Our estates pick single tea shoots by hand from terraced hedges, and pickers are getting scarce. We need a tracked tea-picking robot that drives the path between two hedges and picks from both.

1. Volume is 20 machines a year. The maker builds farm machinery in sheet metal, welding and small machining. There is no budget for moulds, casting dies or press tools, and a small crew assembles by hand.
2. Take single shoots whole, with a clean cut, from hedge tops 0.6 to 1.3 m above the ground and as far as 0.9 m from the middle of the path.
3. Work both hedges in one pass, at no more than 4 s a pick on each. Place the tool within ±2 mm.
4. Whatever carries a picking tool must hold 1.5 kg beyond that tool.
5. With everything folded, fit a path 900 mm wide up to 0.8 m above the ground. Stay within 1,300 mm length and 1.9 m height. Clear 100 mm stones between the tracks.
6. Mass: 400 kg at most.
7. Drive at 3 to 8 km/h, and climb and stand on 20° slopes of soft soil in any direction.
8. Work 8.5 hours on one charge, from a 48 V battery to suit our chargers.
9. Collect into our food crates, 800 x 400 x 120 mm. Picking must halt before a crate overflows.
10. Work outdoors in rain and mud, at 5 to 40 °C. Parts that touch tea must come apart for daily washing.
11. Follow mapped rows unattended, and know its heading even at standstill.
12. Anyone must be able to stop it at the machine or by radio. A stop cuts drive, picking and air, and only a deliberate reset restarts it.

---

**Reaching two hedges from one path**

I start at the shoot. The tool comes down over it from above, so the blades hang well below the last joints: 266 mm below the first wrist axis, J4. For cuts at 0.6 to 1.3 m, J4 must travel between 0.87 and 1.57 m. The middle of that is 1.22 m, so I put the shoulder axis at 1,205 mm.

One arm in the middle of the body is the first idea. At 0.9 m out, less the 170 mm that wrist and nozzle add, it has to span √(730² + 361²) = 814 mm, and do each pick in 2 s to serve both hedges. Two arms, 536 mm apart, need only √(462² + 361²) = 586 mm each, and keep the full 4 s. I choose two six-axis arms with links of 360 and 345 mm, 705 mm stretched. Folded, the elbow tops out near 1.61 m, and the hose over it near 1.67 m.

**Joints that do not eat the 2 mm**

A planetary reducer with 0.1° of backlash at the shoulder costs 1.5 mm at the nozzle, 875 mm away. That leaves almost nothing for the other axes, so every joint has a strain wave reducer, 101:1, and an encoder on its output.

With the arm stretched level and 1.5 kg at the nozzle, my estimated link masses give (1.8 x 0.18 + 2.7 x 0.50 + 1.9 x 0.74 + 1.9 x 0.85 + 1.5 x 0.875) x 9.81 = 59 N m at J2. The elbow sees about 28 N m. J1 stands upright and sees 59 x sin 20° = 20 N m on a slope. All three get the large joint, rated 64 N m with a 107 N m peak. I estimate 85 N m for the hardest move. The brake holds 1 x 101 = 101 N m, so it keeps a stretched arm up. That it slips before the reducer's peak isn't shown: the brake's scatter and the reducer's friction must be measured. J4 carries about 6 N m with the tool upright and close to 11 N m in its worst tilt. J5 and J6 carry less. These three get a small joint, rated 11 N m and 28 N m peak, which keeps weight off the wrist.

Each joint is a cartridge of turned parts, mostly 7075, round a bought frameless motor, reducer, crossed-roller bearing, torque sensor and brake. It slides into its link and is held by radial screws. Bought units come with scatter between their dowels, so the dowels enter milled slots in my parts. Output hub and carrier are both made here, so they are reamed together.

The links are 6063 tube, 58 x 50 mm. At 107 N m the upper one sees 107,000 / 7,450 = 14 MPa where its ends are milled to a 3 mm wall, so stiffness matters more. It bends 59,000 x 256 / (70,000 x 252,000) = 0.9 mrad, about 0.6 mm at the nozzle. The housings are sand-cast A356 with walls of about 4 mm and 1.5° of draft on their necks. Forty to eighty of each a year pay for patterns but not for dies. Only mouths, spigots, holes and a scored line on the column are machined.

A bus of power and CAN runs through the joints' 7 mm hollow tubes and parts at small plugs. No joint turns a full turn, so the leads simply twist. Shoot hose, air tubes and camera lead stay outside, where they can be replaced.

**Cutting and carrying the shoot**

Two hardened scissor blades turn 2 mm under the nozzle's mouth. An air gripper works them through pins in forked tails. Its 45 N acts 28 mm from the pivot and the stem lies at 44 mm, so each blade presses with at least 45 x 28 / 44 = 29 N, less the pivot's friction. Opened 20° each, the edges stand about 25 mm apart there, wider than the 21 mm bore above.

A blower could suck the shoots in, but it needs an airtight crate, and the cutters need compressed air anyway. Three 1 mm jets in each nozzle do it instead. They use about 155 l/min for 0.6 s in 4 s, so two nozzles average 47 l/min of the compressor's 70. The hoses end in a vented box, and a slotted chute drops the shoots into the crate. Two jets spread the heap, and an optical sensor halts the picking.

**Tracks, stones and slopes**

I buy rubber tracks, 180 mm wide at 600 mm gauge, which makes 780 mm over all. The gearbox is 205 mm across and hangs between the tracks. With its axis at 220 mm it clears the ground by 117 mm.

Take 440 kg on a 20° slope, with rolling resistance of 0.15 on soft soil. The pull is 4,320 x (0.342 + 0.141) = 2.1 kN, which is 84 N m at each sprocket on an 80 mm radius. A 2 kW motor with a 15:1 gearbox is rated 91 N m up to 6 km/h. It reaches 8 km/h at 4,000 rpm, on the level only. One drive sits at the front and the other at the rear, so both sides are the same parts turned half round.

The idler slides against a spring of 151 N/mm, preloaded 13 mm. That gives 2.0 kN. On the side whose sprocket leads, both strands at the idler carry the 1.05 kN pull, 2.1 kN in all, so on that slope the idler gives about 1 mm. A stop tube ends the stroke after 22 mm, before the coils close.

The chassis is welded S235. A 50 x 50 x 3 mm cross tube carries about 800 N at each post. At three times that it sees 2,400 x 130 / 6,500 = 48 MPa, at the drain hole under the post. I put the centre of mass near 0.5 m, so a 20° side slope shifts it 182 mm, well inside the 300 mm to a track's middle.

**Body, power and stopping**

Deck, nose and panels are 1.5 mm DC01, laser-cut, folded and powder-coated. Arm plates are faced after the frame is welded, so that both arms stand true. Battery and crate leave by the rear door, and the battery tray lies level with its sill. Most of the electrics face removable side panels; isolator, charge socket and reset button sit behind the rear door. Square edges on the aluminium panels and the bracket that carry all these could cut a hand, so they are broken by 0.5 mm.

Two satellite antennas, 1,087 mm apart, give heading at standstill. A removable mast carries the front one beyond the nose.

One stop button stands on the rear deck. It is hard to reach from the nose, so a second is on the nose's face, 765 mm above the ground. Each machine comes with the hand transmitter for its radio receiver. Both buttons and the receiver lie in series ahead of a two-channel relay. It drops two contactors, the drives' safe-torque inputs and the air dump valve, and needs the reset button afterwards.

Assembly runs upward: chassis, rollers and tensioners, drives, battery and air, upper frame with wired panels, shell, tracks, mast, then the arms. For washing, one set screw frees the hose spout. The nozzle's two screws then lie open, and the hose box lifts off with its chute.

**Against the brief**

- Volume and tooling: met; the form tooling is sand patterns, and extrusion dies for link tube and bands.
- Reach: met at 0.9 m, at both 0.6 and 1.3 m. Low shoots close to the path need J1 swung round, and clearance to the body there is to be tested.
- Pick quality, 4 s and ±2 mm: to be tested.
- 1.5 kg spare: to be tested. On estimated masses it takes 59 of 64 N m at J2 and nearly all of J4's 11 N m in its worst tilt, before the weight and pull of the hoses. These must be added first, and the tool lightened if a joint then passes its rating.
- Path: met, 780 mm. The folded tools overhang only above 0.8 m.
- Length: to be tested. It is 1,298 mm from front antenna to latch on nominal sizes, and weld scatter can use up the last 2 mm. The front antenna must move back by that scatter, and no person sensor may stand out past antenna or latch.
- Height: met, about 1.67 m. Stones: met on firm ground, 117 mm, or 105 mm with the 12 mm tread lugs sunk in; to be tested on softer soil.
- Mass: missed. I estimate about 440 kg. At least 40 kg, and the weight of the person sensors on top, must come out of the welded steel, body sheet and rollers, and the stiffness under the arms be worked out again.
- Speed: met on the level, 8 km/h at 4,000 rpm. Climbing: not shown, as 84 of 91 N m leaves 8% on estimated mass and soil. The pull must be measured, and a stronger motor chosen if it needs more. Grip and turning on wet soil, and the brakes' hold on the slope, are to be tested.
- Running time: 48 x 200 / 1,130 W estimated mean draw = 8.5 h, with no reserve, so the person sensors and the cells' ageing make it a miss. Their draw and a reserve for ageing must be saved elsewhere, and the running time tested. 48 V: met. Whether the estates' chargers suit the 58 V socket and its 40 A fuse has to be asked.
- Crate size: met; the halt before overflow is to be tested.
- Washing: met for blades, nozzle, hose box and crate, and for the hoses once a cable tie on each forearm is cut; missed for the crate's cover, which is screwed in and wiped in place. It must be made to come out through the rear door, and room for its jets and sensor to pass has to be worked out. Rain and mud: to be tested, as two foam seals' squeeze is in doubt and must be worked out.
- Heat: to be tested. At steady rated torque I estimate a 90 °C rise on the joint board, so 130 °C of the transistors' 150 °C on a 40 °C day. Ordinary FR4 takes only about 130 °C, so the board needs a heat path to the motor case. Starting at 5 °C is to be tested too.
- Row following: heading hardware is in place; driving is to be tested.
- Stop and reset: to be tested by both routes, with each of the two buttons and with the hand transmitter.

Nothing senses a person in the way, so safety-rated sensors must cover the path at both ends, past the arms' reach, and trip the stop relay. Over the hedges the arms and leaves themselves would trip them, so the paths on either side must be closed to people while it picks. Whether the sensors act in time and tell people from hedges has to be tested.

Two weak spots stay open. The left camera's lead may be short at one end of J5, so its length must be worked out over the whole travel. The mast's clamping sleeve has only 0.1 mm of room, so it must be cut to suit each tube.

The model below is still without the person sensors, the power saving for them and for the cells' ageing, the front antenna's move back, the lighter steel, the boards' heat path and the removable cover. I won't release it for building until they are in it.

design.py (build123d, millimetres) builds the pieces and their assembly, and ends with product, the parts list, where each made piece names the folder of its shop programs. Its other words: bodies: what moves as one, the first standing still; joins: how the copies of a body hold; joints: a tree, each at 0 in the pose drawn; stops: copies that meet at the end of a range; loops: pins that close a linkage; couples: gears, screws, belts and cables; springs: their two ends; cables: drawn only; order: each copy with the way it comes from, and how far; show: about six seconds of the product at work; yearly: how many are made in a year; spec: the ratings, loads, sizes and flows of such a product; drives: what moves each axis; tools: tool points with their payload; tolerances: datums, sizes and fits that matter, by piece. Part 1 of 6:

FILE: design.py
"""Tracked tea-picking robot with two six-axis arms. The nose points to -y;"left" and "right" are as seen from the front."""
import math
from collections import defaultdict
from functools import cache
from types import SimpleNamespace

from build123d import *


# ---------------------------------------------------------------- undercarriage
GAUGE, TRACK_W, LINK_PITCH, LINKS = 600, 180, 72, 33  # rubber track 180 x 72 x 33
LUG_H, CARCASS, HORN_H, HORN_GAP, HORN_W = 12, 16, 16, 22, 14
TREAD_X, TREAD_ARMS, TREAD_TOP, TREAD_ROOT, TREAD_CROWN = 42, ((90, 25), (205, 25), (325, 48)), 8, 22, 7  # three-armed lugs: angle and length of each arm
WHEEL_Y, WHEEL_Z, WHEEL_R = 442, 220, 72  # sprocket and idler; the cords round them are 33 x 72 long
TEETH, SPROCKET_T, TOOTH_H = 7, 15, 14
ROLLER_R, ROLLER_YS = 52, (-338, -145, 145, 338)
ROLLER_Z = LUG_H + CARCASS + ROLLER_R
AXLE_L, AXLE_D, WHEEL_W = 108, 20, 104  # rollers and idlers share the axle
SHIM_T = 1  # a wheel goes between its legs with this much room at each end; shims, chosen to suit the fold, then fill it
LEG_GAP = AXLE_L + 2 * SHIM_T
WHEEL_BEARING, WHEEL_SEAL_W, WHEEL_FLOAT, SPACER_D = (20, 47, 14), 7, 0.3, 25  # 6204
BEAM_L, BEAM_T, BEAM_Z0, BEAM_Z1 = 744, 5, 60, 150
BEAM_W = LEG_GAP + 2 * BEAM_T
CROSS, CROSS_WALL, CROSS_Y = 50, 3, 232
CROSS_L, CROSS_Z1 = GAUGE + BEAM_W, BEAM_Z1 + CROSS
POST_CAP_T, POST_DRAIN = 5, 12  # each post is capped, and drains into its cross tube
FLOOR_Z, FLOOR_T = 420, 3
RAIL_W, RAIL_H, RAIL_WALL, RAIL_X, RAIL_Y0, RAIL_Y1 = 30, 60, 3, 180, -585, 570
RAIL_Z1 = FLOOR_Z - FLOOR_T
RAIL_Z0, RAIL_OUT = RAIL_Z1 - RAIL_H, RAIL_X + RAIL_W / 2
CHASSIS_POST_X = RAIL_OUT - CROSS / 2
FRAME_YS = (-130, 320)  # outriggers, skirt screws and the posts above them
OUTRIGGER_W, OUTRIGGER_H = 16, 45
SKIRT_T, SKIRT_H, SKIRT_SCREW_Z = 3, 49, RAIL_Z1 - OUTRIGGER_H / 2
DRIVE_PLATE_T, DRIVE_PILOT, DRIVE_PCD, DRIVE_SCREWS = 10, 70, 110, 6
GEAR_D, GEAR_L, MOTOR_D, MOTOR_L, GEAR_RATIO = 205, 76, 150, 104, 15
SHAFT_D, KEY_W, KEY_H, KEY_L = 30, 8, 7, 32  # parallel key to DIN 6885
HUB_L, HUB_D, HUB_FLANGE, HUB_FLANGE_T, HUB_PCD, HUB_SCREWS = 45, 50, 92, 14, 72, 5
HUB_END = GAUGE / 2 + SPROCKET_T / 2 - RAIL_OUT + 4  # from the gearbox's face
FORK_H, FORK_T, FORK_NOSE, FORK_BACK = 60, 10, 26, 88  # from the idler's axis
# The idler yields by RECOIL, which frees 37 mm of track, enough to ride over the teeth. With the spring's nut backed off it goes back by RETRACT, 65 mm of track, to change it
RECOIL, RETRACT, STOP_TUBE = 22, 40, (35, 3)
# The slider's bushes lie so far apart that the track's slanted pull jams it only at a friction of 0.9; greased, they have 0.15
SLEEVE, SLEEVE_WALL, SLEEVE_L, SLIDER, SLIDER_R, SLIDER_L, STAND_IN = 40, 3, 220, 30, 4, 282, 10
BUSH_L, BUSH_FLANGE, BUSH_PLAY, NIPPLE_IN, NIPPLE_L = 30, 4, 0.3, 15, 4.5
SLIDER_Y0 = FORK_BACK - WHEEL_Y
SLIDER_Y1, SLEEVE_Y = SLIDER_Y0 + SLIDER_L, SLIDER_Y0 + RETRACT + 2 * BUSH_FLANGE  # with room for the bush's flange and the slider's weld
SPRING_D, SPRING_WIRE, SPRING_COILS, SPRING_FITTED, SPRING_FREE = 58, 10, 6, 122, 135
SEAT_T, LUG_T, ROD_L, ROD_IN, NUT_H, THIN_NUT_H = 5, 10, 280, 25, 14.8, 8
NUT_RUN = SPRING_FREE - SPRING_FITTED + RETRACT + 2  # free thread behind the spring's nut
SPRING_Y = SLIDER_Y1 + THIN_NUT_H + NUT_RUN + NUT_H + SEAT_T
GUSSET, GUSSET_X = (50, 50, 6), 30

# ---------------------------------------------------------------- body
HALF_W, NOSE_HALF, NOSE_Y, CHEEK_Y, REAR_Y = 380, 265, -590, -385, 575
DECK_Z, NOSE_Z, SKIN, SKIN_R = 920, 835, 1.5, 2
SIDE_FLANGE, SHELL_SCREW_X, SHELL_SCREW_PITCH = 24, 366, 400
SIDE_Y = (CHEEK_Y + REAR_Y) / 2
FOAM_T, FOAM_GAP, FOAM_HOLE, FLOOR_GASKET_W = 2.5, 1.6, 12.5, 32  # the shell's seals; washers in their holes set the squeeze
SHELL_Z = FLOOR_Z + FOAM_GAP
COVER_Y0, COVER_Y1 = CHEEK_Y + FOAM_GAP, REAR_Y - SKIN - FOAM_GAP  # the side panels come off
COVER_Y = (COVER_Y0 + COVER_Y1) / 2
SHELL_SCREW_YS = [COVER_Y + k * SHELL_SCREW_PITCH for k in (-1, 0, 1)]
SHELL_FOOT, SHELL_FOOT_T, SHELL_FOOT_X = 30, 6, 230
ARM_X, ARM_Y, ARM_Z = 268, -55, 970
PLINTH_HALF, PLINTH_DEPTH, BOX_HALF, BOX_Z = 370, 330, 180, 1105
INLET_X, SPOUT_D, HOSE_D, INLET_L = 120, 30, 37, 15
CHUTE_HALF, CHUTE_DEPTH, CHUTE_PLAY, COLLAR, BOX_PLAY, BOX_SCREW_X = 146, 94, 3, (20, 8), 1, 140
DOOR_HALF, DOOR_H, DOOR_Z, DOOR_DEPTH, DOOR_LAP, GASKET_T, DOOR_GAP = 345, 444, 678, 20, (20, 15), 5, 3.3
HINGE_X, HINGE_Y, HINGE_DZ, HINGE_L, LATCH_X = -353, 584, 150, 32, 300
DOOR_SWING, STAY_L, STAY_W, STAY_T, STAY_SLOT, WASHER_T, WAVE_GAP = 130, 250, 16, 3, 6.5, 1.6, 0.6
FAN, FAN_PITCH, FAN_X, FAN_DZ = 120, 105, 150, -110  # 120 mm fan
MAST, MAST_WALL, MAST_Z0, MAST_Z1, MAST_CAP_T, MAST_BOLT_Z = 40, 3, 346, 1013, 20, 378
MAST_SHOE, MAST_SHOE_T, MAST_TIE_ZS = (54, 50, 20), 12, (435, 610, 785, 905)
MAST_HOLE, MAST_HOLE_ZS = 3, (470, 545, 895)
MAST_Y = RAIL_Y0 - MAST_SHOE_T - MAST / 2
STUD_D, STUD_PITCH, STUD_L, STUD_RISE = 15.875, 2.309, 14, 29  # 5/8-11 survey thread
ANTENNA_D, REAR_ANTENNA, MOUNT_H = 152, (0, 470), 72
WHIPS, PUCK, STOP, NOSE_STOP = ((330, 540), (-130, 545)), (70, 385), (150, 530), (150, 765)  # the nose's stop button: x and z
DECK_GROMMETS, FLOOR_GROMMETS = ((60, 535), (-60, 535)), ((-75, -412), (120, 420))
DRAINS, DRAIN_D, OUTLETS, OUTLET_SLOT, OUTLET_PITCH = (660, 860), 10, 20, (90, 8), 13  # in the floor: a drain at each corner, and the cooling air's way out

# ---------------------------------------------------------------- inside the body
TUBE, TUBE_WALL, POST_X, FOOT_T, FOOT_L, FOOT_PITCH = 40, 2.5, 245, 8, 120, 84
TOP_Z = DECK_Z - SKIN
TOP_Y0, TOP_Y1, BRIDGE_L, BRIDGE_DY = -200, 360, 700, 70
ARM_PLATE, ARM_PLATE_T, ARM_BOSS_H, BOSS_PLAY, ARM_HOLE, FOOT_GROOVE = (148, 180), ARM_Z - TOP_Z - TUBE, SKIN + FOAM_GAP, 2, 40, 3
BATTERY, BATTERY_Y, BATTERY_LEDGE, BATTERY_FOOT, BATTERY_SCREW_XS = (400, 580, 225), 95, 28, (30, 6), (-170, 0, 170)
HOOK_PLAY = 1.5  # between the battery's ledge and the hook above it
TRAY_T, TRAY_H, TRAY_Y0, TRAY_Y1, TRAY_WINDOWS = 2, 30, -230, 545, ((-170, 360), (435, 510))
BEARER, BEARER_YS = (30, 50, 2), (-190, 170, 530)  # they lift the tray to the door's sill
BAR_Z, ANGLE, ANGLE_WALL, BIN_RAIL_Y0, BIN_RAIL_Y1 = 725, 30, 3, -280, 550
BIN, BIN_Y = (400, 800, 120), 150  # Euro container 800 x 400
BIN_Z = BAR_Z + TUBE / 2 + ANGLE_WALL
CHUTE_Z, BIN_COVER_PITCH = BIN_Z + BIN[2] + 2, 720
CATCH, CATCH_T, CATCH_DROP, CATCH_LUG_T = (20, 40, 60), 3, 17, 6  # the bin's catch: its width, its nose and its heavier handle
PANEL, PANEL_T, PANEL_EDGE, PANEL_Z, PANEL_SCREW_V = (490, 420), 5, 0.5, 650, 180
SERVICE_X, SERVICE_Y, SERVICE_W, SERVICE_H, SERVICE_FOOT = -268, 470, 104, 280, 55  # the bracket behind the door
COMPRESSOR_Y, COMPRESSOR_FEET, TANK_Y, TANK_FEET, TANK_DRAIN_X = -505, (300, 80), -325, (260, 150), 60
COOLER, COOLER_AT, COOLER_FEET, COOLER_PORT_Y = (24, 130, 150), (235, -430), 156, 45  # the aftercooler's core
# Two air jets on the bin's cover blow the heap under the chute to the rear; a sensor behind the chute halts the picking at about 30 l
SPREADER_X, SPREADER_Y, SPREADER_SLANT, JET_BOSS, JET_BOSS_L, JET_SLOT = 110, -160, 35, (16, 9), 24, (16, 9)
LEVEL_Y, LEVEL_BOSS, LEVEL_BODY = 25, (20, 10), (16, 24)
# Units on the electrical panels: length, height, depth, then panel (right 1, left -1, behind the door 0) and place on it
UNITS = {
    "Track inverter": ((150, 120, 55), [(1, 105, -135), (-1, -105, -135)]),
    "Arm controller": ((180, 150, 65), [(1, 90, 115), (-1, -90, 115)]),
    "Valve block": ((60, 50, 45), [(1, -150, 175), (-1, 150, 175)]),
    "Spreader valve": ((40, 50, 35), [(1, -60, 165)]),
    "Dump valve": ((45, 70, 50), [(-1, 60, 160)]),
    "Computer": ((140, 130, 55), [(1, -110, -130)]),
    "Satellite receiver": ((100, 60, 28), [(1, -115, 85)]),
    "Router": ((90, 55, 25), [(1, 110, -15)]),
    "Safety relay": ((100, 45, 65), [(1, -110, -5)]),
    "Stop receiver": ((62, 76, 45), [(1, 2, -15)]),
    "Converter": ((140, 80, 40), [(-1, 110, -160)]),
    "Contactor": ((60, 60, 60), [(-1, -150, -15), (-1, 110, -45)]),
    "Fuse block": ((110, 50, 35), [(-1, -25, -20)]),
    "Isolator": ((66, 66, 60), [(0, 0, 235)]),
    "Charge socket": ((60, 50, 45), [(0, 0, 155)]),
    "Reset button": ((40, 40, 40), [(0, 0, 90)]),
}
EAR, EAR_T = 14, 3
VEHICLE_BOARD, VEHICLE_HOLES, VEHICLE_AT, STANDOFF_H, BOARD_T = (110, 80), (100, 70), (115, 65), 10, 1.6

# ---------------------------------------------------------------- arm
J1_Z, J2_Z, COLUMN_TOP = 122, 235, 289  # above the foot
SHOULDER_OUT, KNUCKLE_NECK, KNUCKLE_L, KNUCKLE_R = 78, 37, 65, 26
ELBOW_NECK, ELBOW_DOME, ELBOW_BLEND, BLEND = 58, 62, 14, 4
UPPER_ARM, FOREARM, NECK_L, WRIST_NECK_L = 360, 345, 52, 90
WRIST_MOUTH, WRIST_SIDE, WRIST_L, WRIST_CAP_H, FLANGE_L = 47, 46, 91, 6, 43
LINK_W, LINK_H, LINK_R, LINK_WALL, SPIGOT_L, SPIGOT_WALL, LINK_BAND, LINK_SCREW = 58, 50, 19, 3, 22, 4, 11, 6
LINK_STOCK = 0.6  # the extrusion's bore is so much narrower all round, and is milled to size for the spigots
CAST_WALL, DRAFT, CAP_SEAT, BAND_T, HOSE_TIE = 4, 1.5, 7, 1, 85
TAPE_T = 0.15  # PTFE under the turning half of each band
NECK_SCREW, ELBOW_SCREW = 4.5, (19, 150)  # from the link tube's end; from the seam, and round from the neck
CORD, GLAND_DEPTH, GLAND_W = 2, 1.7, 2.6  # all O-rings, squeezed by 15 %
COLUMN_CAP_H, LAMP_IN, LAMP_OUT, LAMP_H = 7, 60, 82, 4
LAMP_LEAD_R, LAMP_HOLE = 34.5, 6.5  # under the ring, for its plug
PRY_H, PRY_DEPTH = 1, 2  # the gap under each cap's rim, for a blade
HEAD_SEAM, HEAD_SCREW, HEAD_ARC, SCORE_W, SCORE_DEPTH, SCORE_CUTTER = 30, 25, 100, 0.8, 0.8, 25  # the column's upper seam and screws, from its top
FOOT_D, FOOT_H, FLARE_Z, FOOT_PCD, FOOT_SEAT, FOOT_POCKET = 136, 10, 96, 116, 14, 20
FOOT_PIN, FOOT_PIN_L, FOOT_PIN_IN, FOOT_SEAL = 6, 16, 6, 90  # two dowels and an O-ring under each arm
FLANGE_PILOT, FLANGE_RECESS, FLANGE_PCD, FLANGE_D, FLANGE_PORT_Z = 63, 31.5, 50, 65, 22  # ISO 9409-1-50-4-M6
POSE = {1: (-2, 163), -1: (-4.5, -163.5)}  # shoulder and elbow, from upright and toward +x
RATIO = 101  # 100:1 set, flexspline held, circular spline driving
# The controller's limits keep the hoses whole and the upper arm off the body. Each spans less than a turn, so the output encoders need no homing
BASE_LIMIT, SHOULDER_INWARD, SHOULDER_OUTWARD, ELBOW_LIMIT, WRIST_LIMIT = 120, 90, 135, 165, 90

# The two sizes of joint. z = 0 is the seam between two links, and the output faces +z
SEAM, LIP, RADIAL_Z, SOCKET = 0.5, 1.5, 6.5, 11
NUT_T, RIM_T, PILOT_H, SENSOR_T, CASE_FLANGE_T, REAR_WALL, BRAKE_T, SPACER_T = 5, 5, 1.5, 4, 3, 8, 8, 6
HUB_FLOOR, SPIGOT_TOP, BALL_W, PIN_IN, FLAT = 4.5, -2.5, 5, 5, 0.4
PIN_SLOT_RUN, PIN_SLOT_DEPTH, PIN_SLOT_PLACE = 0.3, PIN_IN + 0.5, 0.02  # slots for the dowels that stand in bought units, and their flanks' tolerance
BOSS_T, SHAFT_SEAL_W, WAVE_T = 5, 3, 0.6
BRAKE_D, SPACER_BORE, BOARD_D, BOARD_HOLE, BOARD_PCD, BOARD_NOTCH = 48, 36.5, 56, 6.4, 42, 7
BOARD_SOCKETS = {"motor": (17, 120), "brake": (19.3, 252), "torque": (19.3, 228), "lamp": (21, 201)}  # radius and angle
BUS_IN_R, BUS_OUT_R, BUS_HOLE, BUS_RELIEF = 25.7, 21.5, 2.1, (18, 1.5)  # where the bus leads are soldered in, and the spacer's recess for their ends
# The bus parts between two joints at two single contacts and a signal plug, which pass the board's hole and the tube one after the other, and then lie side by side in a clip
PLUG_D, BUS_PLUG_L, SIGNAL_PLUG_L, PLUG_CLIP_L, PLUG_CLIP_WALL = 4, 22, 12, 10, 1
BUS_D, BUS_GRIP, SPLIT, BUSH_PRESS, BUSH_NOSE, LEAD_TIE_W, LEAD_TIE_Z = 4, 3.7, 0.2, 0.06, 4, 2.5, 3  # the bus lead, the bore of the split bushes that grip it, and its tie round the board's spacer
MOTOR_WINDOW, WINDOW_CUTTER, WINDOW_Z, WINDOW_ANGLE, SENSOR_NOTCH, SENSOR_ANGLE = (16, 3), 63, 0.5, 120, 3, 215  # in the motor's case, for leads with their plugs on
# The cable tube is pressed into the carrier up to a lip, and its tail runs in a ball bearing in the rotor. Both sizes of joint have the same rear end
CABLE_TUBE, CABLE_TUBE_BORE, TUBE_PRESS, TUBE_LIP, ROTOR_BORE = 8, 7, 0.02, 1, 9
TUBE_BALL, TUBE_BALL_W, TUBE_BALL_IN, RING_HUB, RING_LIP = 12, 3.5, 6, (10.5, 2), 0.7  # MR128
REAR_JOURNAL, REAR_BALL = 17, 26  # 6803
# Encoder rings, from the brake's rear face: they lie one inside the other, with their poles in one plane, 0.4 from the chips
RING_CLEAR, SHAFT_END, RING_FACE = 0.5, 2, 4.7
OUTPUT_RING, MOTOR_RING, POLE_W, POLE_PAIRS, TRACK_PITCH = 22.5, (23.8, 35.5), 1.28, (16, 32), 3.6
SLIP, SLIDE, BEARING_PRESS, BEARING_SLIP, THIN_PRESS, BOND = 0.04, 0.08, 0.012, 0.02, 0.005, 0.08  # on the diameter


def joint_size(**sizes):
    """One size of joint, with its stations along the axis, from the seam inward."""
    j = SimpleNamespace(**sizes)
    j.z_ring0 = -SEAM - NUT_T
    j.z_ring1 = j.z_ring0 - j.ring_w
    j.z_spline = j.z_ring1 - 2 - RIM_T
    j.z_cam = j.z_spline - j.cam_w
    j.z_cup = j.z_spline - j.cup_l
    j.z_sensor = j.z_cup - SENSOR_T
    j.z_wall = j.z_sensor - 3 - j.stator_l
    j.z_rear = j.z_wall - REAR_WALL
    j.z_brake = j.z_rear - BRAKE_T
    j.z_board = j.z_brake - SPACER_T
    j.z_pocket = j.z_spline + PILOT_H + BALL_W + WAVE_T
    j.z_tail = j.z_brake - SHAFT_END + TUBE_BALL_IN
    j.depth = -j.z_sensor + 7
    j.shoulder = j.journal + 3
    j.race = (j.ring_in + j.ring_out) / 2
    return j


LARGE = joint_size(name="Large", size=20, skin=92, sleeve=90, band=88.8, bore=84, screws=6, ring_in=50, ring_out=66, ring_w=8, nut=68, neck=54, spline=70, spline_w=7.5, spline_pcd=62,
                   cup=50, cup_l=20, cup_pcd=28, cup_screw=4, hub_pcd=38, hub_screw=4, hub_screw_l=14, fine=3, spline_screw_l=12, stack_pcd=77.5, stator=60, stator_bore=38,
                   stator_l=20, rotor_seat=30, journal=17, ball=26, ball_name="6803", bush=14, clip_r=28,
                   hub_pin=(5, 12), spline_pin=(4, 12), cup_pin=5, stack_pin=3, cam_w=7, rated=64, peak=107, brake=1)
SMALL = joint_size(name="Small", size=14, skin=68, sleeve=67, band=66, bore=61, screws=4, ring_in=30, ring_out=41, ring_w=5, nut=45, neck=33, spline=50, spline_w=6, spline_pcd=44,
                   cup=36, cup_l=15, cup_pcd=21, cup_screw=2.5, hub_pcd=21, hub_screw=3, hub_screw_l=12, fine=2.5, spline_screw_l=10, stack_pcd=56, stator=43, stator_bore=27,
                   stator_l=15, rotor_seat=20, journal=12, ball=21, ball_name="6801", bush=10, clip_r=17.5,
                   hub_pin=(3, 10), spline_pin=(3, 10), cup_pin=3, stack_pin=2, cam_w=6, rated=11, peak=28, brake=0.25)

# ---------------------------------------------------------------- picking tool: z = 0 is the flange, +x points outward
BRACKET_T, BRACKET_W, BRACKET_X, BRACKET_H, BRACKET_TOP, BRACKET_FOOT = 4, 56, 48, 164, -50, -36
NOZZLE_X, NOZZLE_Z, NOZZLE_D, NOZZLE_L, NOZZLE_PCD, NOZZLE_PORT, SPOUT_L, SPOUT_BORE = 77, -71, 46, 84, 38, 52, 24, 27
SPOUT_PILOT, SPOUT_GROOVE, SPOUT_LOCK_Z, SPOUT_LOCK_ANGLE = 12, (28.8, 4.5), -7, 120
PORT_FACE, PORT_FACE_DEPTH, PORT_WASHER_T = 16, 1.5, 2  # the washer keeps the fitting's tip inside the wall, clear of the spool
MOUTH_D, MOUTH_BORE, MOUTH_L, MOUTH_FLANGE_T, MOUTH_PCD, CLIP_W = 25, 21, 16, 15, 40, 12
JETS, JET_D, JET_PCD, JET_Z, COLLAR_L = 3, 1, 25, -30, 7  # 155 l/min at 6 bar, for about 0.7 kPa of suction
MOUTH_SEALS = ((32, JET_Z - COLLAR_L / 2), (34, -64.5))  # bore and height of both O-rings
SHELF_T, SHELF_X, SHELF_UP, SHELF_DOWN, SHELF_SCREW_Y = 3, 112, 24, 30, 20
CAMERA, CAMERA_Z, CAMERA_TILT, CAMERA_PITCH, CAMERA_SEAM_Y = (33, 175, 30), -88, 8, 40, 32
GRIPPER, GRIPPER_X, GRIPPER_SCREW, GRIPPER_PIN_XS = (60, 42, 24), -16, (-26, 14), (-20, -32)
GRIPPER_PIN, GRIPPER_PIN_L = 3, 10
JAW_Y, JAW_STROKE, JAW_L, JAW_H, JAW_LUG_T = (13.5, 24.9), 11, 14, 19, 5
FINGER, FINGER_SCREW_XS, FINGER_PLAY = (24, 10, 6), (11, 18), 0.3
# The blades are scissors on a pivot under the bracket. A pin in each finger works a blade's forked tail: 20 degrees a blade, and 0.9 N m on the jaw's guide
PIVOT_X, PIVOT_D, PIVOT_HEAD, PIVOT_THREAD, PIVOT_BLOCK, PIVOT_SCREW_Y = 33, 6, (10, 4.5), 6, (14, 46, 8), 17
THRUST_D, THRUST_T, DISC_D, DISC_STACK = 14, 1, 12.5, 2  # four disc springs in series press the blades together with 145 N
DRIVE_PIN, DRIVE_PIN_L, DRIVE_PIN_AT = 4, 8, (5, 15)
BLADE_T, BLADE_HUB, BLADE_EDGE, BLADE_LAP, BLADE_OPEN, BLADE_BEVEL = 3, 22, (16, 64), 3, 20, 25  # from the pivot; the edge lies BLADE_LAP past it, so that the blades cross from heel to tip
BLADE_TAIL, TAIL_W, FORK_SLOT = 34, 11, (4.2, 26)  # the slot's width, and where it starts
CUT_Z = -BRACKET_H - GRIPPER[2] / 2

# ================================================================ modelling aids
PITCH = {2.5: 0.45, 3: 0.5, 4: 0.7, 5: 0.8, 6: 1, 8: 1.25, 10: 1.5, 12: 1.75, 16: 2}
CLEAR = {2.5: 2.9, 3: 3.4, 4: 4.5, 5: 5.5, 6: 6.6, 8: 9, 10: 11, 12: 13.5, 16: 17.5}
FLIP, HALF_TURN = Rot(180, 0, 0), Rot(0, 0, 180)
hole_table = []  # every drilled, reamed and tapped hole, as it is modelled


def steps(z, *runs):
    """Points (r, z) of cylinders that follow one another from z: (diameter, where it ends)."""
    points = []
    for d, end in runs:
        points += [(d / 2, z), (d / 2, end)]
        z = end
    return points


def half_section(outside, inside=None, edge=0.3):
    """The half section between two contours that run the same way; its square outer corners get a lead-in."""
    inside = inside or [(0, outside[0][1]), (0, outside[-1][1])]
    ring = [Vector(p) for p in outside + inside[::-1]]
    if sum(a.cross(b).Z for a, b in zip(ring, ring[1:] + ring[:1])) < 0:
        ring.reverse()
    points = []
    for a, b, c in zip(ring[-1:] + ring[:-1], ring, ring[1:] + ring[:1]):
        u, v = (b - a).normalized(), (c - b).normalized()
        broken = edge and b.X > 0 and u.cross(v).Z > 0.99 and min((b - a).length, (c - b).length) > 2.5 * edge
        points += [b - u * edge, b + v * edge] if broken else [b]
    return Plane.XZ * Face(Wire.make_polygon(points))


def outline(points, radii=0, plane=Plane.XY):
    """A polygon with one corner radius, or one for each corner."""
    radii = radii if isinstance(radii, (list, tuple)) else [radii] * len(points)
    with BuildSketch() as sketch:
        add(Face(Wire.make_polygon(points if sum(a[0] * b[1] - a[1] * b[0] for a, b in zip(points, [*points[1:], points[0]])) > 0 else points[::-1])))
        for point, r in zip(points, radii):
            if r:
                fillet(sketch.vertices().sort_by_distance((*point, 0))[0], r)
    return plane * sketch.sketch


def rectangle(x0, x1, y0, y1, r=0, plane=Plane.XY):
    return outline([(x0, y0), (x1, y0), (x1, y1), (x0, y1)], r, plane)


def folded(points, t, r, plane=Plane.XY):
    """The section of a bent sheet: one face runs through the points, the metal lies to its left, and r is the inside radius."""
    p = [Vector(q) for q in points]
    ways = [(b - a).normalized() for a, b in zip(p, p[1:])]
    lefts = [Vector(-w.Y, w.X) for w in ways]
    other = [p[0] + lefts[0] * t, *(q + (m + n) * (t / (1 + m.dot(n))) for q, m, n in zip(p[1:], lefts, lefts[1:])), p[-1] + lefts[-1] * t]
    turns = [a.cross(b).Z > 0 for a, b in zip(ways, ways[1:])]
    radii = [0, *(r + t * left for left in turns), 0, 0, *(r + t * (not left) for left in turns[::-1]), 0]
    return outline([(q.X, q.Y) for q in p + other[::-1]], radii, plane)


def tube_section(w, h, wall, r=None, plane=Plane.XY):
    r = 2 * wall if r is None else r
    with BuildSketch() as sketch:
        RectangleRounded(w, h, r)
        RectangleRounded(w - 2 * wall, h - 2 * wall, r - wall, mode=Mode.SUBTRACT)
    return plane * sketch.sketch


def circle_of(pcd, n, z=0, start=None, down=False):
    """n places on a pitch circle, facing +z, or -z."""
    return [Rot(0, 0, (180 / n if start is None else start) + 360 * k / n) * Pos(pcd / 2, 0, z) * (FLIP if down else Pos()) for k in range(n)]


def around(d, n, z):
    """n places round a cylinder, facing outward."""
    return [at * Rot(0, 90, 0) for at in circle_of(d, n, z)]


def facing(point, way):
    return Plane(point, z_dir=way).location


def corners(dx, dy, z=0, x=0, y=0):
    return [Pos(x + a * dx / 2, y + b * dy / 2, z) for a in (-1, 1) for b in (-1, 1)]


def drill(places, d, depth, sink=0, point=False, **more):
    """Holes that enter against each place's z; sink: a 90 degree countersink of that diameter; point: it ends in the drill's cone."""
    wall = [(sink / 2 + 0.1, 0.1), (d / 2, (d - sink) / 2)] if sink else [(d / 2, 0.1)]
    tool = Solid.revolve(half_section([*wall, (d / 2, -depth)], [(0, 0.1), (0, -depth - 0.3 * d * point)], 0), 360, Axis.Z)
    add([at * tool for at in places], mode=Mode.SUBTRACT)
    hole_table.extend(dict(at=at, d=d, depth=depth, sink=sink, **more) for at in places)


def tap(places, d, depth, through=False, pitch=None, sink=0):
    """Tapped holes; a blind one has 1.6 more pitches of its core hole."""
    pitch = pitch or PITCH[d]
    runs = [(d, -depth - 1.5)] if through else [(d, -depth), (d - pitch, -depth - 1.6 * pitch)]
    wall = [(sink / 2 + 0.5, 0.5), *steps((d - sink) / 2, *runs)] if sink else steps(0.1, *runs)
    tool = Solid.revolve(half_section(wall, edge=0), 360, Axis.Z)
    add([at * tool for at in places], mode=Mode.SUBTRACT)
    hole_table.extend(dict(at=at, d=d, depth=depth, pitch=pitch, through=through, sink=sink) for at in places)


def dowel_slots(places, pin, z):
    """Each runs along its place's x, and holds its dowel by the flanks alone."""
    with BuildSketch() as sketch:
        with Locations(places):
            SlotCenterToCenter(PIN_SLOT_RUN, pin + SLIP)
    return Plane.XY.offset(z) * sketch.sketch


def thread(at, d, length, pitch=None, male=False):
    return {"male": male, "d": d, "pitch": pitch or PITCH[d], "from": tuple(at.position), "to": tuple((at * Pos(0, 0, -length)).position)}


def ring(inner, outer, z0, z1, edge=0):
    with BuildPart() as p:
        revolve(half_section(steps(z0, (outer, z1)), steps(z0, (inner, z1)) if inner else None, edge), Axis.Z)
    return p.part


def square_tube(w, h, wall, length):
    with BuildPart() as p:
        extrude(tube_section(w, h, wall), length)
    return p.part


# ================================================================ standard parts
def screw(standard, d, length):
    """Its origin is the face that bears on the work."""
    across = {2.5: 4.5, 3: 5.5, 4: 7, 5: 8.5, 6: 10, 8: 13, 10: 16, 12: 18}[d]
    button = {3: 5.7, 4: 7.6, 5: 9.5, 6: 10.5, 8: 14}.get(d, 0)
    head, top = {"ISO4762": ([(across / 2, 0), (across / 2, 0.9 * d), (0.45 * across, d)], d),
                 "ISO7380": ([(button / 2, 0), (0.45 * button, 0.22 * d), (0.4 * d + 0.2, 0.55 * d)], 0.55 * d),
                 "ISO10642": ([(1.12 * d, 0)], 0), "ISO4017": ([], 0), "ISO4026": ([], 0)}[standard]
    with BuildPart() as p:
        revolve(half_section([(d / 2 - 0.3, -length), (d / 2, 0.3 - length), (d / 2, -0.62 * d if standard == "ISO10642" else 0), *head], edge=0), Axis.Z)
        with BuildSketch(Plane.XY.offset(top)):
            RegularPolygon(across / 2 if standard == "ISO4017" else (0.4 if standard == "ISO4762" else 0.31) * d, 6, major_radius=False)
        extrude(amount=0.63 * d) if standard == "ISO4017" else extrude(amount=-0.4 * d, mode=Mode.SUBTRACT)
    return p.part


def nut(d, across, h):
    with BuildPart() as p:
        with BuildSketch():
            RegularPolygon(across / 2, 6, major_radius=False)
            Circle(d / 2, mode=Mode.SUBTRACT)
        extrude(amount=h)
    return p.part


def dowel(d, length):
    return ring(0, d, 0, length, 0.1 * d)


def o_ring(bore):
    """For a groove on a spigot that enters this bore."""
    with BuildPart() as p:
        Torus(bore / 2 - GLAND_DEPTH + CORD / 2, CORD / 2)
    return p.part


def gland(d, bore, z):
    """An O-ring's groove in a spigot of diameter d, from the top down."""
    return [(d, z + GLAND_W / 2), (bore - 2 * GLAND_DEPTH, z - GLAND_W / 2)]


def lock_nut(d, across, h):
    """With a nylon insert, ISO 10511."""
    with BuildPart() as p:
        add([nut(d, across, 0.64 * h), ring(d, across - 0.8, 0, h)])
    return p.part


def ball_ring(bore, outside, width, inner):
    """The row of balls is drawn as a bead on the inner ring, in the outer ring's groove"""
    split, z0, z1 = bore + 0.32 * (outside - bore), 0.4 * width, 0.6 * width
    with BuildPart() as p:
        revolve(half_section(steps(0, (split, z0), (split + 1.5, z1), (split, width)), steps(0, (bore, width)), 0) if inner
                else half_section(steps(0, (outside, width)), steps(0, (split + 0.5, z0 - 0.03), (split + 1.56, z1 + 0.03), (split + 0.5, width)), 0), Axis.Z)
    return p.part


def shaft_seal(shaft, outside, z0, z1):
    """A rotary shaft seal from z0 up to z1, whose lip presses on the shaft."""
    r, mid = shaft / 2, (z0 + z1) / 2
    with BuildPart() as p:
        revolve(half_section(steps(z0, (outside, z1)), [(r + 0.8, z0), (r - 0.2, mid - 0.3), (r - 0.2, mid + 0.3), (r + 0.8, z1)], 0), Axis.Z)
    return p.part


def make_clinch_nut():
    with BuildPart() as p:
        revolve(half_section(steps(-0.9, (8.7, 0), (11, 4)), steps(-0.9, (6, 4)), 0), Axis.Z)
    return p.part


def grommet(t):
    """For a 32 mm hole in a sheet from z = -t to 0. Each cable pierces its membrane, which grips and seals it; it is drawn open"""
    with BuildPart() as p:
        revolve(half_section([(15, -t - 3), (17, -t - 0.5), (17, -t), *steps(-t, (32, 0), (38, 3))], steps(-t - 3, (25, 3)), 0), Axis.Z)
    return p.part


# ================================================================ joint module
# Dowels carry the peak torque from hub to carrier, carrier to spline, flexspline to sensor and sensor to housing
# The screws of spline and sensor (class 12.9; M3 at 2 N m, M2.5 at 1.1 N m) hold the rated torque by friction, so the slots add no backlash
# Hub and carrier are screwed together, and their dowel holes reamed through both; they are then marked, parted and washed, and stay a pair
def pins(pcd, z, start=0, down=False):
    return circle_of(pcd, 2, z, start, down)


def flat_on(d, z0, z1, play=0):
    """What a flat takes off a seat of this diameter, toward +x."""
    return Solid.make_box(FLAT + 1, d, z1 - z0, Plane((d / 2 - FLAT - play / 2, -d / 2, z0)))


def elbow_screw(d):
    """On a cylinder of this diameter. It lets the cartridge into the closed elbow one way round only."""
    depth, angle = ELBOW_SCREW
    return Rot(0, 0, angle) * facing((d / 2, 0, -depth), (1, 0, 0))


def gear_housing(j):
    """Holds the output bearing, and is screwed radially into its link."""
    with BuildPart() as p:
        revolve(half_section(steps(-SEAM, (j.sleeve, -LIP), (j.bore - SLIDE, j.z_cup)),
                             steps(-SEAM, (j.nut, j.z_ring0 - 0.5), (j.ring_out + 0.01, j.z_ring1), (j.ring_out - 3, j.z_ring1 - 1.5), (j.spline + 1, j.z_cup))), Axis.Z)
        tap(around(j.bore, j.screws, -RADIAL_Z), 3, 5.8)
        tap(circle_of(j.stack_pcd, j.screws, j.z_cup, 0, True), j.fine, 6)
        extrude(dowel_slots(pins(j.stack_pcd, 0, 180 / j.screws), j.stack_pin, j.z_cup), PIN_SLOT_DEPTH, mode=Mode.SUBTRACT)  # radial, as the bore centres the torque sensor
        if j is LARGE:
            tap([elbow_screw(j.bore)], 3, (j.bore - j.spline) / 2, True)
    return p.part


def bearing_nut(j):
    """Clamps the output bearing's outer ring and carries the lip seal; two holes for a pin spanner."""
    with BuildPart() as p:
        revolve(half_section(steps(-SEAM, (j.nut, -SEAM - 3.5), (j.ring_out - 0.4, j.z_ring0)), steps(-SEAM, (j.neck + 4, j.z_ring0 + 1), (j.race + 3, j.z_ring0))), Axis.Z)
        drill(circle_of((j.neck + 3 + j.nut) / 2, 2, -SEAM), 2, 2, point=True)
    return p.part


def spline_carrier(j):
    """Carries the circular spline and the cable tube; the rotor's front bearing floats in it, against a wave spring."""
    with BuildPart() as p:
        revolve(half_section(steps(SPIGOT_TOP, (j.ring_in - 0.01, j.z_ring1), (j.neck, j.z_spline + RIM_T), (j.spline, j.z_spline)),
                             steps(SPIGOT_TOP, (CABLE_TUBE_BORE, SPIGOT_TOP - TUBE_LIP), (CABLE_TUBE, j.z_pocket), (j.ball + BEARING_SLIP, j.z_spline + PILOT_H), (j.cup + 3, j.z_spline))), Axis.Z)
        tap(circle_of(j.hub_pcd, j.screws, SPIGOT_TOP), j.hub_screw, j.hub_screw_l - HUB_FLOOR + SPIGOT_TOP + 1.6 * PITCH[j.hub_screw])
        tap(circle_of(j.spline_pcd, j.screws, j.z_spline, down=True), j.fine, RIM_T, True)
        drill(pins(j.hub_pcd, SPIGOT_TOP), j.hub_pin[0], PIN_IN + 1, point=True, ream=True)
        extrude(dowel_slots(pins(j.spline_pcd, 0), j.spline_pin[0], j.z_spline), RIM_T, mode=Mode.SUBTRACT)  # radial, as the recess centres the spline
    return p.part


def output_hub(j):
    """Clamps the output bearing's inner ring, and stays 0.1 clear of the carrier to do so; the next link slides over it."""
    with BuildPart() as p:
        revolve(half_section(steps(j.z_ring0, (j.neck, SEAM), (j.sleeve, LIP), (j.bore - SLIDE, SOCKET)),
                             steps(j.z_ring0, (j.ring_in + 0.03, SPIGOT_TOP + 0.1), (j.bush, HUB_FLOOR), (j.bore - 14, SOCKET))), Axis.Z)
        drill(circle_of(j.hub_pcd, j.screws, HUB_FLOOR), CLEAR[j.hub_screw], HUB_FLOOR - SPIGOT_TOP + 1, through=True)
        drill(pins(j.hub_pcd, HUB_FLOOR), j.hub_pin[0], HUB_FLOOR - SPIGOT_TOP + 1, through=True, ream=True)
        tap(around(j.bore, j.screws, RADIAL_Z), 3, 7, True)
    return p.part


def window_cutter(j):
    """How far from the axis the cutter's middle stops, to open the window's width inside."""
    half = MOTOR_WINDOW[0] / 2
    return math.sqrt(((j.stator - 3) / 2) ** 2 - half ** 2) + math.sqrt((WINDOW_CUTTER / 2) ** 2 - half ** 2)


def motor_case(j):
    """The stator is bonded in from the front; the rear wall holds the brake, and the bonded bearing that locates the rotor."""
    with BuildPart() as p:
        revolve(half_section(steps(j.z_sensor, (j.bore - 0.3, j.z_sensor - CASE_FLANGE_T), (j.stator + 6, j.z_rear)),
                             steps(j.z_sensor, (j.stator + BOND, j.z_wall + 4), (j.stator - 3, j.z_wall), (REAR_BALL + SLIP, j.z_wall - BALL_W), (REAR_BALL - 4, j.z_rear))), Axis.Z)
        drill(circle_of(j.stack_pcd, j.screws, j.z_sensor, 0), CLEAR[j.fine], CASE_FLANGE_T + 1, through=True)
        tap(circle_of(BOARD_PCD, 3, j.z_rear, down=True), 2.5, 5.2)
        with BuildSketch(Plane.XY.offset(j.z_sensor)):  # the torque sensor's lead is laid in from the rim
            with PolarLocations(j.stack_pcd / 2 + 5, 1, SENSOR_ANGLE):
                SlotCenterToCenter(10, SENSOR_NOTCH)
        extrude(amount=-CASE_FLANGE_T, mode=Mode.SUBTRACT)
        with BuildSketch(Plane.XY.offset(j.z_wall + WINDOW_Z)):  # the motor's plug passes here
            with PolarLocations(window_cutter(j), 1, WINDOW_ANGLE):
                Circle(WINDOW_CUTTER / 2)
        extrude(amount=MOTOR_WINDOW[1], mode=Mode.SUBTRACT)
    return p.part

def rotor_shaft(j, stock=0):
    """Hollow; the bearings are pressed on (k5), the magnet ring is bonded, and wave generator and brake disc are bonded over flats. Its rear end holds the cable tube's bearing.
    stock: what the grinder takes off both journals and the seal's track."""
    front, rear, fit = j.z_spline + PILOT_H, j.z_brake - SHAFT_END, THIN_PRESS + stock
    with BuildPart() as p:
        revolve(half_section(steps(front + BALL_W, (j.journal + fit, front), (j.journal + 1 - SLIP, j.z_cam), (j.shoulder + stock, j.z_sensor - 5), (j.rotor_seat - BOND, j.z_wall + 4),
                                   (j.rotor_seat + 3, j.z_wall + 2), (REAR_JOURNAL + 2.5, j.z_wall), (REAR_JOURNAL + fit, j.z_wall - BALL_W), (REAR_JOURNAL - 1 - SLIP, rear)),
                             steps(front + BALL_W, (ROTOR_BORE, j.z_tail + 1), (TUBE_BALL - 1, j.z_tail), (TUBE_BALL + BEARING_SLIP, rear))), Axis.Z)
        add([flat_on(j.journal + 1, j.z_cam, front, SLIP), flat_on(REAR_JOURNAL - 1, rear, j.z_rear, SLIP)], mode=Mode.SUBTRACT)
    return p.part


def tube_stations(j):
    """The cable tube's front end, the end of its press seat, and its rear end."""
    return SPIGOT_TOP - TUBE_LIP, j.z_pocket, j.z_brake - RING_FACE + RING_LIP


def cable_tube(j):
    """Brings the output's angle back to the board, and keeps the cable off the rotor. It is ground outside and at both ends, as its length sets the encoder's gap."""
    front, seat_end, rear = tube_stations(j)
    with BuildPart() as p:
        revolve(half_section(steps(front, (CABLE_TUBE + TUBE_PRESS, seat_end), (CABLE_TUBE - BEARING_SLIP, rear)), steps(front, (CABLE_TUBE_BORE, rear)), 0), Axis.Z)
    return p.part


def split_bush(section):
    """Opens along its slit to go round a lead, and grips it once it is pressed into its hole."""
    with BuildPart() as p:
        revolve(section, Axis.Z)
        extrude(rectangle(-20, 0, -SPLIT / 2, SPLIT / 2), 20, both=True, mode=Mode.SUBTRACT)
    return p.part


def cable_bush(j):
    """Grips the lead in the hub, so that the joint's twist ends here; its nose lines the carrier's lip."""
    r, nose, low, top = (j.bush + BUSH_PRESS) / 2, CABLE_TUBE_BORE / 2 - 0.2, SPIGOT_TOP + 0.1, HUB_FLOOR + 1.5
    return split_bush(outline([(BUS_GRIP / 2, low - BUSH_NOSE), (nose, low - BUSH_NOSE), (nose, low), (r, low), (r, HUB_FLOOR), (r + 1.5, HUB_FLOOR), (r + 1.5, top), (BUS_GRIP / 2, top)],
                              [1, 0, 0, 0, 0, 0, 0, 1.4], Plane.XZ))


def make_cable_guide():
    """Grips the lead in the board and reaches into the turning tube, so that only the slack strands inside twist, and none at the solder; z = 0 is the board's underside."""
    r, top = (BOARD_HOLE + BUSH_PRESS) / 2, BOARD_T + 1.5
    return split_bush(outline([(BUS_GRIP / 2, -BUSH_NOSE), (r, -BUSH_NOSE), (r, BOARD_T), (r + 1.3, BOARD_T), (r + 1.3, top), (BUS_GRIP / 2, top)], [1, 0, 0, 0, 0.3, 1.4], Plane.XZ))


def make_lead_tie():
    """Straps the other lead to the board's spacer, close to its solder."""
    r, lead = BRAKE_D / 2, (BRAKE_D + BUS_D) / 2
    with BuildPart() as p:
        for grow, mode in ((0.8, Mode.ADD), (0, Mode.SUBTRACT)):
            with BuildSketch():
                Circle(r + grow)
                with Locations((lead - BUS_D / 2, 0)):
                    SlotCenterToCenter(BUS_D, BUS_D + 2 * grow)
            extrude(amount=LEAD_TIE_W, mode=mode)
    return p.part


def make_plug_clip():
    """z = 0 is stuck down; the plugs lie along x, one over the other."""
    w, h = PLUG_D / 2, 3 * PLUG_D + PLUG_CLIP_WALL
    with BuildPart() as p:
        extrude(rectangle(-w - PLUG_CLIP_WALL, w + PLUG_CLIP_WALL, 0, h + PLUG_CLIP_WALL, [0, 0, 1, 1], Plane.YZ), PLUG_CLIP_L / 2, both=True)
        extrude(rectangle(-w, w, PLUG_CLIP_WALL, h, 0, Plane.YZ), PLUG_CLIP_L / 2, both=True, mode=Mode.SUBTRACT)
    return p.part


def make_bus_plug():
    """One pole, both halves mated, in their sleeves. Plus and minus are of opposite gender, which keys them."""
    return ring(0, PLUG_D, -BUS_PLUG_L / 2, BUS_PLUG_L / 2, 0.3)


def make_signal_plug():
    """Both halves, mated; the bevelled corner keys it."""
    with BuildPart() as p:
        extrude(rectangle(-PLUG_D / 2, PLUG_D / 2, -PLUG_D / 2, PLUG_D / 2), SIGNAL_PLUG_L / 2, both=True)
        chamfer(p.edges().filter_by(Axis.Z).group_by(Axis.X)[0].sort_by(Axis.Y)[0], 1)
    return p.part


def joint_band(j):
    """The elastic sleeve over the seam and its screws. Its bore is 1.5 % under size: it grips the link that holds the joint, and slides on the other's tape."""
    return ring(j.band, j.sleeve + 2 * BAND_T, 0.5 - SOCKET, SOCKET - 0.5)


def slide_tape(j):
    return ring(j.sleeve, j.sleeve + 2 * TAPE_T, SOCKET - 9, SOCKET)


def make_large_gear_housing():
    return gear_housing(LARGE)


def make_small_gear_housing():
    return gear_housing(SMALL)


def make_large_bearing_nut():
    return bearing_nut(LARGE)


def make_small_bearing_nut():
    return bearing_nut(SMALL)


def make_large_spline_carrier():
    return spline_carrier(LARGE)


def make_small_spline_carrier():
    return spline_carrier(SMALL)


def make_large_output_hub():
    return output_hub(LARGE)


def make_small_output_hub():
    return output_hub(SMALL)


def make_large_motor_case():
    return motor_case(LARGE)


def make_small_motor_case():
    return motor_case(SMALL)


def make_large_rotor_shaft():
    return rotor_shaft(LARGE)


def make_small_rotor_shaft():
    return rotor_shaft(SMALL)


def make_large_cable_tube():
    return cable_tube(LARGE)


def make_small_cable_tube():
    return cable_tube(SMALL)


def make_large_band():
    return joint_band(LARGE)


def make_small_band():
    return joint_band(SMALL)


def make_board_spacer():
    w, depth = BUS_RELIEF
    with BuildPart() as p:
        revolve(half_section(steps(0, (BRAKE_D, SPACER_T)), steps(0, (SPACER_BORE, SPACER_T))), Axis.Z)
        extrude(rectangle(0, BRAKE_D, -w / 2, w / 2), depth, mode=Mode.SUBTRACT)
        drill(circle_of(BOARD_PCD, 3, SPACER_T), CLEAR[2.5], SPACER_T + 1, through=True)
    return p.part


def joint_board_blank():
    with BuildPart() as p:
        with BuildSketch():
            Circle(BOARD_D / 2)
            Circle(BOARD_HOLE / 2, mode=Mode.SUBTRACT)
            with PolarLocations(BOARD_D / 2 + 0.5, 2, 120, 240):
                Circle(BOARD_NOTCH / 2, mode=Mode.SUBTRACT)
            with PolarLocations(BOARD_PCD / 2, 3, 60):
                Circle(2.7 / 2, mode=Mode.SUBTRACT)
        extrude(amount=BOARD_T)
    return p.part


def make_joint_board():
    """Servo drive of one joint; both encoder chips sit on its underside."""
    with BuildPart() as p:
        add(joint_board_blank())
        drill([Pos(r, s * BUS_HOLE, BOARD_T) for r in (BUS_IN_R, BUS_OUT_R) for s in (-1, 1)], BUS_HOLE, BOARD_T)
    return p.part


def roller_ring(j, inner):
    """One ring of the crossed-roller bearing."""
    mid, r = (j.z_ring0 + j.z_ring1) / 2, j.race / 2 + (-0.2 if inner else 0.2)
    race = [(r, j.z_ring0), (r, mid + 1), (r + 1, mid), (r, mid - 1), (r, j.z_ring1)]
    with BuildPart() as p:
        revolve(half_section(race, steps(j.z_ring0, (j.ring_in, j.z_ring1))) if inner else half_section(steps(j.z_ring0, (j.ring_out, j.z_ring1)), race), Axis.Z)
    return p.part


def circular_spline(j):
    back = j.z_spline - j.spline_w
    with BuildPart() as p:
        revolve(half_section(steps(j.z_spline + PILOT_H - 0.2, (j.cup + 3 - 0.02, j.z_spline), (j.spline, back)), steps(j.z_spline + PILOT_H - 0.2, (j.cup + 0.3, back))), Axis.Z)
        drill(circle_of(j.spline_pcd, j.screws, j.z_spline), CLEAR[j.fine], j.z_spline - back)
        drill(pins(j.spline_pcd, j.z_spline), j.spline_pin[0], j.z_spline - back)
    return p.part


def flexspline(j):
    """Its boss has blind holes, and a collar for the seal that keeps the grease from the motor."""
    boss, top = j.cup_pcd + 2 * j.cup_screw + 1, j.z_cup + BOSS_T + SHAFT_SEAL_W
    with BuildPart() as p:
        revolve(half_section(steps(j.z_spline, (j.cup, j.z_cup + 0.5), (boss, j.z_cup)),
                             steps(j.z_spline, (j.cup - 1, j.z_cup + 1), (boss, top), (j.shoulder + 6, j.z_cup + BOSS_T), (j.shoulder + 1, j.z_cup)), 0), Axis.Z)
        drill(circle_of(j.cup_pcd, j.screws, j.z_cup, down=True), j.cup_screw, BOSS_T - 0.4)
        drill(pins(j.cup_pcd, j.z_cup, down=True), j.cup_pin, BOSS_T - 0.4)
    return p.part


def wave_generator(j):
    with BuildPart() as p:
        revolve(half_section(steps(j.z_spline + PILOT_H, (j.journal + 2.5, j.z_spline - 0.5), (j.cup - 1.2, j.z_cam)), steps(j.z_spline + PILOT_H, (j.journal + 1, j.z_cam))), Axis.Z)
        add(flat_on(j.journal + 1, j.z_cam + 0.5, j.z_spline + 1) & ring(0, j.journal + 1.5, j.z_cup, 0))
    return p.part


def wave_spring(j):
    """Drawn flat, at its working height"""
    return ring(j.ball - 4.5, j.ball - 0.3, j.z_spline + PILOT_H + BALL_W, j.z_spline + PILOT_H + BALL_W + WAVE_T)


def torque_sensor(j):
    """A closed disc with strain gauges in its pockets, between flexspline and housing, with a pilot to each side and its own four dowels."""
    with BuildPart() as p:
        revolve(half_section(steps(j.z_cup, (j.bore - 1, j.z_sensor)), steps(j.z_cup, (j.shoulder + 1, j.z_sensor))), Axis.Z)
        revolve(half_section(steps(j.z_cup + PILOT_H, (j.spline + 1 - SLIP, j.z_cup)), steps(j.z_cup + PILOT_H, (j.spline - 3, j.z_cup)), 0), Axis.Z)
        revolve(half_section(steps(j.z_sensor, (j.stator + SLIP, j.z_sensor - PILOT_H)), steps(j.z_sensor, (j.stator - 3, j.z_sensor - PILOT_H)), 0), Axis.Z)
        drill(circle_of(j.cup_pcd, j.screws, j.z_cup), CLEAR[j.cup_screw], SENSOR_T)
        drill(circle_of(j.stack_pcd, j.screws, j.z_cup, 0), CLEAR[j.fine], SENSOR_T)
        drill(circle_of(0.76 * j.stator, j.screws, j.z_sensor, 0, True), 0.15 * j.stator, SENSOR_T - 1)
        for d, spots in ((j.cup_pin, pins(j.cup_pcd, j.z_cup - 2)), (j.stack_pin, pins(j.stack_pcd, j.z_cup - 1, 180 / j.screws))):
            add([at * dowel(d, PIN_IN + 1) for at in spots])
    return p.part


def stator(j):
    """The lamination stack, with its end turns."""
    with BuildPart() as p:
        revolve(half_section(steps(j.z_sensor - 2, (j.stator - 4, j.z_sensor - 5), (j.stator, j.z_wall + 4), (j.stator - 4, j.z_wall + 1)), steps(j.z_sensor - 2, (j.stator_bore, j.z_wall + 1))), Axis.Z)
    return p.part


def rotor(j):
    return ring(j.rotor_seat, j.stator_bore - 1, j.z_wall + 4, j.z_sensor - 5, 0.3)


def brake_body(j):
    """Spring-applied; its coil lifts it. It holds the stretched arm, and slips before the reducer's peak torque is reached."""
    with BuildPart() as p:
        revolve(half_section(steps(j.z_rear, (BRAKE_D, j.z_brake)), steps(j.z_rear, (REAR_JOURNAL + 4, j.z_rear - 1), (35, j.z_rear - 3), (REAR_JOURNAL + 4, j.z_brake))), Axis.Z)
        drill(circle_of(BOARD_PCD, 3, j.z_rear), CLEAR[2.5], BRAKE_T)
    return p.part


def brake_disc(j):
    """Its hub stands proud of the brake, and keeps the encoder ring clear of it."""
    with BuildPart() as p:
        revolve(half_section(steps(j.z_rear - 1.2, (34, j.z_rear - 2.8), (REAR_JOURNAL + 3, j.z_brake - RING_CLEAR)), steps(j.z_rear - 1.2, (REAR_JOURNAL - 1, j.z_brake - RING_CLEAR))), Axis.Z)
        add(flat_on(REAR_JOURNAL - 1, j.z_brake + 0.5, j.z_rear - 1.7) & ring(0, REAR_JOURNAL - 0.5, j.z_board, 0))
    return p.part


def motor_encoder(j):
    """A steel cup with two nonius tracks on its rim. The poles are so fine that their field dies out before the other ring's chip."""
    (inner, outer), back, face = MOTOR_RING, j.z_brake - RING_CLEAR, j.z_brake - RING_FACE
    with BuildPart() as p:
        revolve(half_section(steps(back, (outer, face)), steps(back, (REAR_JOURNAL - 1 + SLIP, j.z_brake - SHAFT_END), (inner, face)), 0), Axis.Z)
    return p.part


def output_encoder(j):
    """Its hub centres it on the cable tube, and its lip, against the tube's end, squares it and sets its gap to the chip."""
    (hub_d, hub_l), back, face = RING_HUB, j.z_brake - SHAFT_END - RING_CLEAR, j.z_brake - RING_FACE
    with BuildPart() as p:
        revolve(half_section(steps(back + hub_l, (hub_d, back), (OUTPUT_RING, face)), steps(back + hub_l, (CABLE_TUBE, face + RING_LIP), (CABLE_TUBE_BORE, face)), 0), Axis.Z)
    return p.part


def lip_seal(j):
    return shaft_seal(j.neck, j.neck + 4, -SEAM - 3.5, -SEAM - 0.5)


def rotor_seal(j):
    return shaft_seal(j.shoulder, j.shoulder + 6, j.z_cup + BOSS_T, j.z_cup + BOSS_T + SHAFT_SEAL_W)


# ================================================================ links. A housing's own seam is z = 0, its barrel runs to -z, its neck to +x
SHOULDER_SEAM = Pos(SHOULDER_OUT, 0, J1_Z - J2_Z) * Rot(0, 90, 0) * Rot(0, 0, 180)  # on the column, which is drawn foot upward
WRIST_SEAM = Pos(WRIST_SIDE, 0, -WRIST_MOUTH) * Rot(0, 90, 0)


def link_section(x, z, grow=0.0, tall=0.0):
    """The section of a cast neck, drafted from the parting y = 0; grow widens it all round, tall in height alone."""
    w, h = LINK_W / 2 + grow, LINK_H / 2 + grow + tall
    lean = w * math.tan(math.radians(DRAFT))
    r = LINK_R + grow + 1.5 * tall
    return outline([(0, -h), (w, lean - h), (w, h - lean), (0, h), (-w, h - lean), (-w, lean - h)], [100, r, r, 100, r, r], Plane.YZ.offset(x).shift_origin((x, 0, z)))


def link_profile(inset, plane):
    return rectangle(inset - LINK_W / 2, LINK_W / 2 - inset, inset - LINK_H / 2, LINK_H / 2 - inset, LINK_R - inset, plane)


def link_screws(x, z, inset=0):
    """Four places round a link tube."""
    return [facing((x, a * (LINK_W / 2 - inset), z + b * (LINK_H / 2 - inset)), (0, a, b)) for a, b in ((1, 0), (0, 1), (-1, 0), (0, -1))]


def domed(r, length, edge, crown=1.0):
    """Half section of a barrel with a rounded, slightly crowned end."""
    return outline([(0, -LIP), (r, -LIP), (r, crown - length), (0, -length)], [0, 0, edge, 0], Plane.XZ)


def seat(at, j, depth):
    """Machines a mouth: the bore for a joint's housing or hub, the recess for the band, and the radial screws."""
    bore = [(j.bore / 2 + 0.4, -LIP), (j.bore / 2, -LIP - 0.4), (j.bore / 2, -depth)]
    revolve(at * half_section(bore, edge=0), Axis(at), mode=Mode.SUBTRACT)
    revolve(at * half_section(steps(0, (j.skin + 10, -SOCKET)), steps(0, (j.sleeve, -SOCKET)), 0), Axis(at), mode=Mode.SUBTRACT)
    drill([at * q for q in around(j.sleeve, j.screws, -RADIAL_Z)], CLEAR[3], 4, 6.8, through=True)


def spigot(x, z):
    """The milled end of a neck, which a link tube is bonded and screwed over."""
    with BuildPart() as p:
        extrude(link_profile(LINK_WALL + 0.1, Plane.YZ.offset(x).shift_origin((x, 0, z))), SPIGOT_L)
        chamfer(p.edges().group_by(Axis.X)[-1], 0.4)
    return p.part


BORE_INSET = -LINK_WALL - SPIGOT_WALL
NECK_SCREWS = link_screws(NECK_L - NECK_SCREW, -KNUCKLE_NECK, -0.4)[::2]  # they close the ports by which the arm is tested for leaks


@cache
def knuckle_skin():
    with BuildPart() as p:
        revolve(HALF_TURN * domed(LARGE.skin / 2, KNUCKLE_L, KNUCKLE_R, 2), Axis.Z)
        loft([link_section(8, -KNUCKLE_NECK, 4, -4), link_section(NECK_L, -KNUCKLE_NECK)])
        fillet(p.edges(Select.NEW), BLEND)
    return p.part


@cache
def knuckle_room():
    with BuildPart() as p:
        revolve(domed(LARGE.bore / 2 - 0.5, KNUCKLE_L - CAST_WALL - 0.5, KNUCKLE_R - CAST_WALL, 2), Axis.Z)
        loft([link_section(8, -KNUCKLE_NECK, -1, -4), link_section(NECK_L - 6, -KNUCKLE_NECK, -4.5), link_section(NECK_L, -KNUCKLE_NECK, BORE_INSET), link_section(NECK_L + SPIGOT_L, -KNUCKLE_NECK, BORE_INSET)], ruled=True)
    return p.part


def make_knuckle():
    """Both ends of the upper arm."""
    with BuildPart() as p:
        add([knuckle_skin(), spigot(NECK_L, -KNUCKLE_NECK)])
        add(knuckle_room(), mode=Mode.SUBTRACT)
        seat(Pos(), LARGE, SOCKET + 0.5)
        tap(link_screws(NECK_L + LINK_SCREW, -KNUCKLE_NECK, LINK_WALL), 3, SPIGOT_WALL, True)
        tap(NECK_SCREWS, 3, 6, True, sink=6.8)
    return p.part


def ball_end(r):
    with BuildSketch(Plane.XZ) as sketch:
        with BuildLine():
            Polyline((0, -ELBOW_DOME - r), (0, -LIP), (r, -LIP), (r, -ELBOW_DOME))
            RadiusArc((r, -ELBOW_DOME), (0, -ELBOW_DOME - r), r)
        make_face()
    return sketch.sketch


@cache
def elbow_skin():
    with BuildPart() as p:
        revolve(HALF_TURN * ball_end(LARGE.skin / 2), Axis.Z)
        loft([link_section(10, -ELBOW_NECK, 7), link_section(38, -ELBOW_NECK, 1.4), link_section(NECK_L, -ELBOW_NECK)])
        fillet(p.edges(Select.NEW), ELBOW_BLEND)
    return p.part


@cache
def elbow_room():
    with BuildPart() as p:
        revolve(ball_end(LARGE.bore / 2 - 0.5), Axis.Z)
        loft([link_section(10, -ELBOW_NECK, 2), link_section(NECK_L - 6, -ELBOW_NECK, -4.5), link_section(NECK_L, -ELBOW_NECK, BORE_INSET), link_section(NECK_L + SPIGOT_L, -ELBOW_NECK, BORE_INSET)], ruled=True)
    return p.part
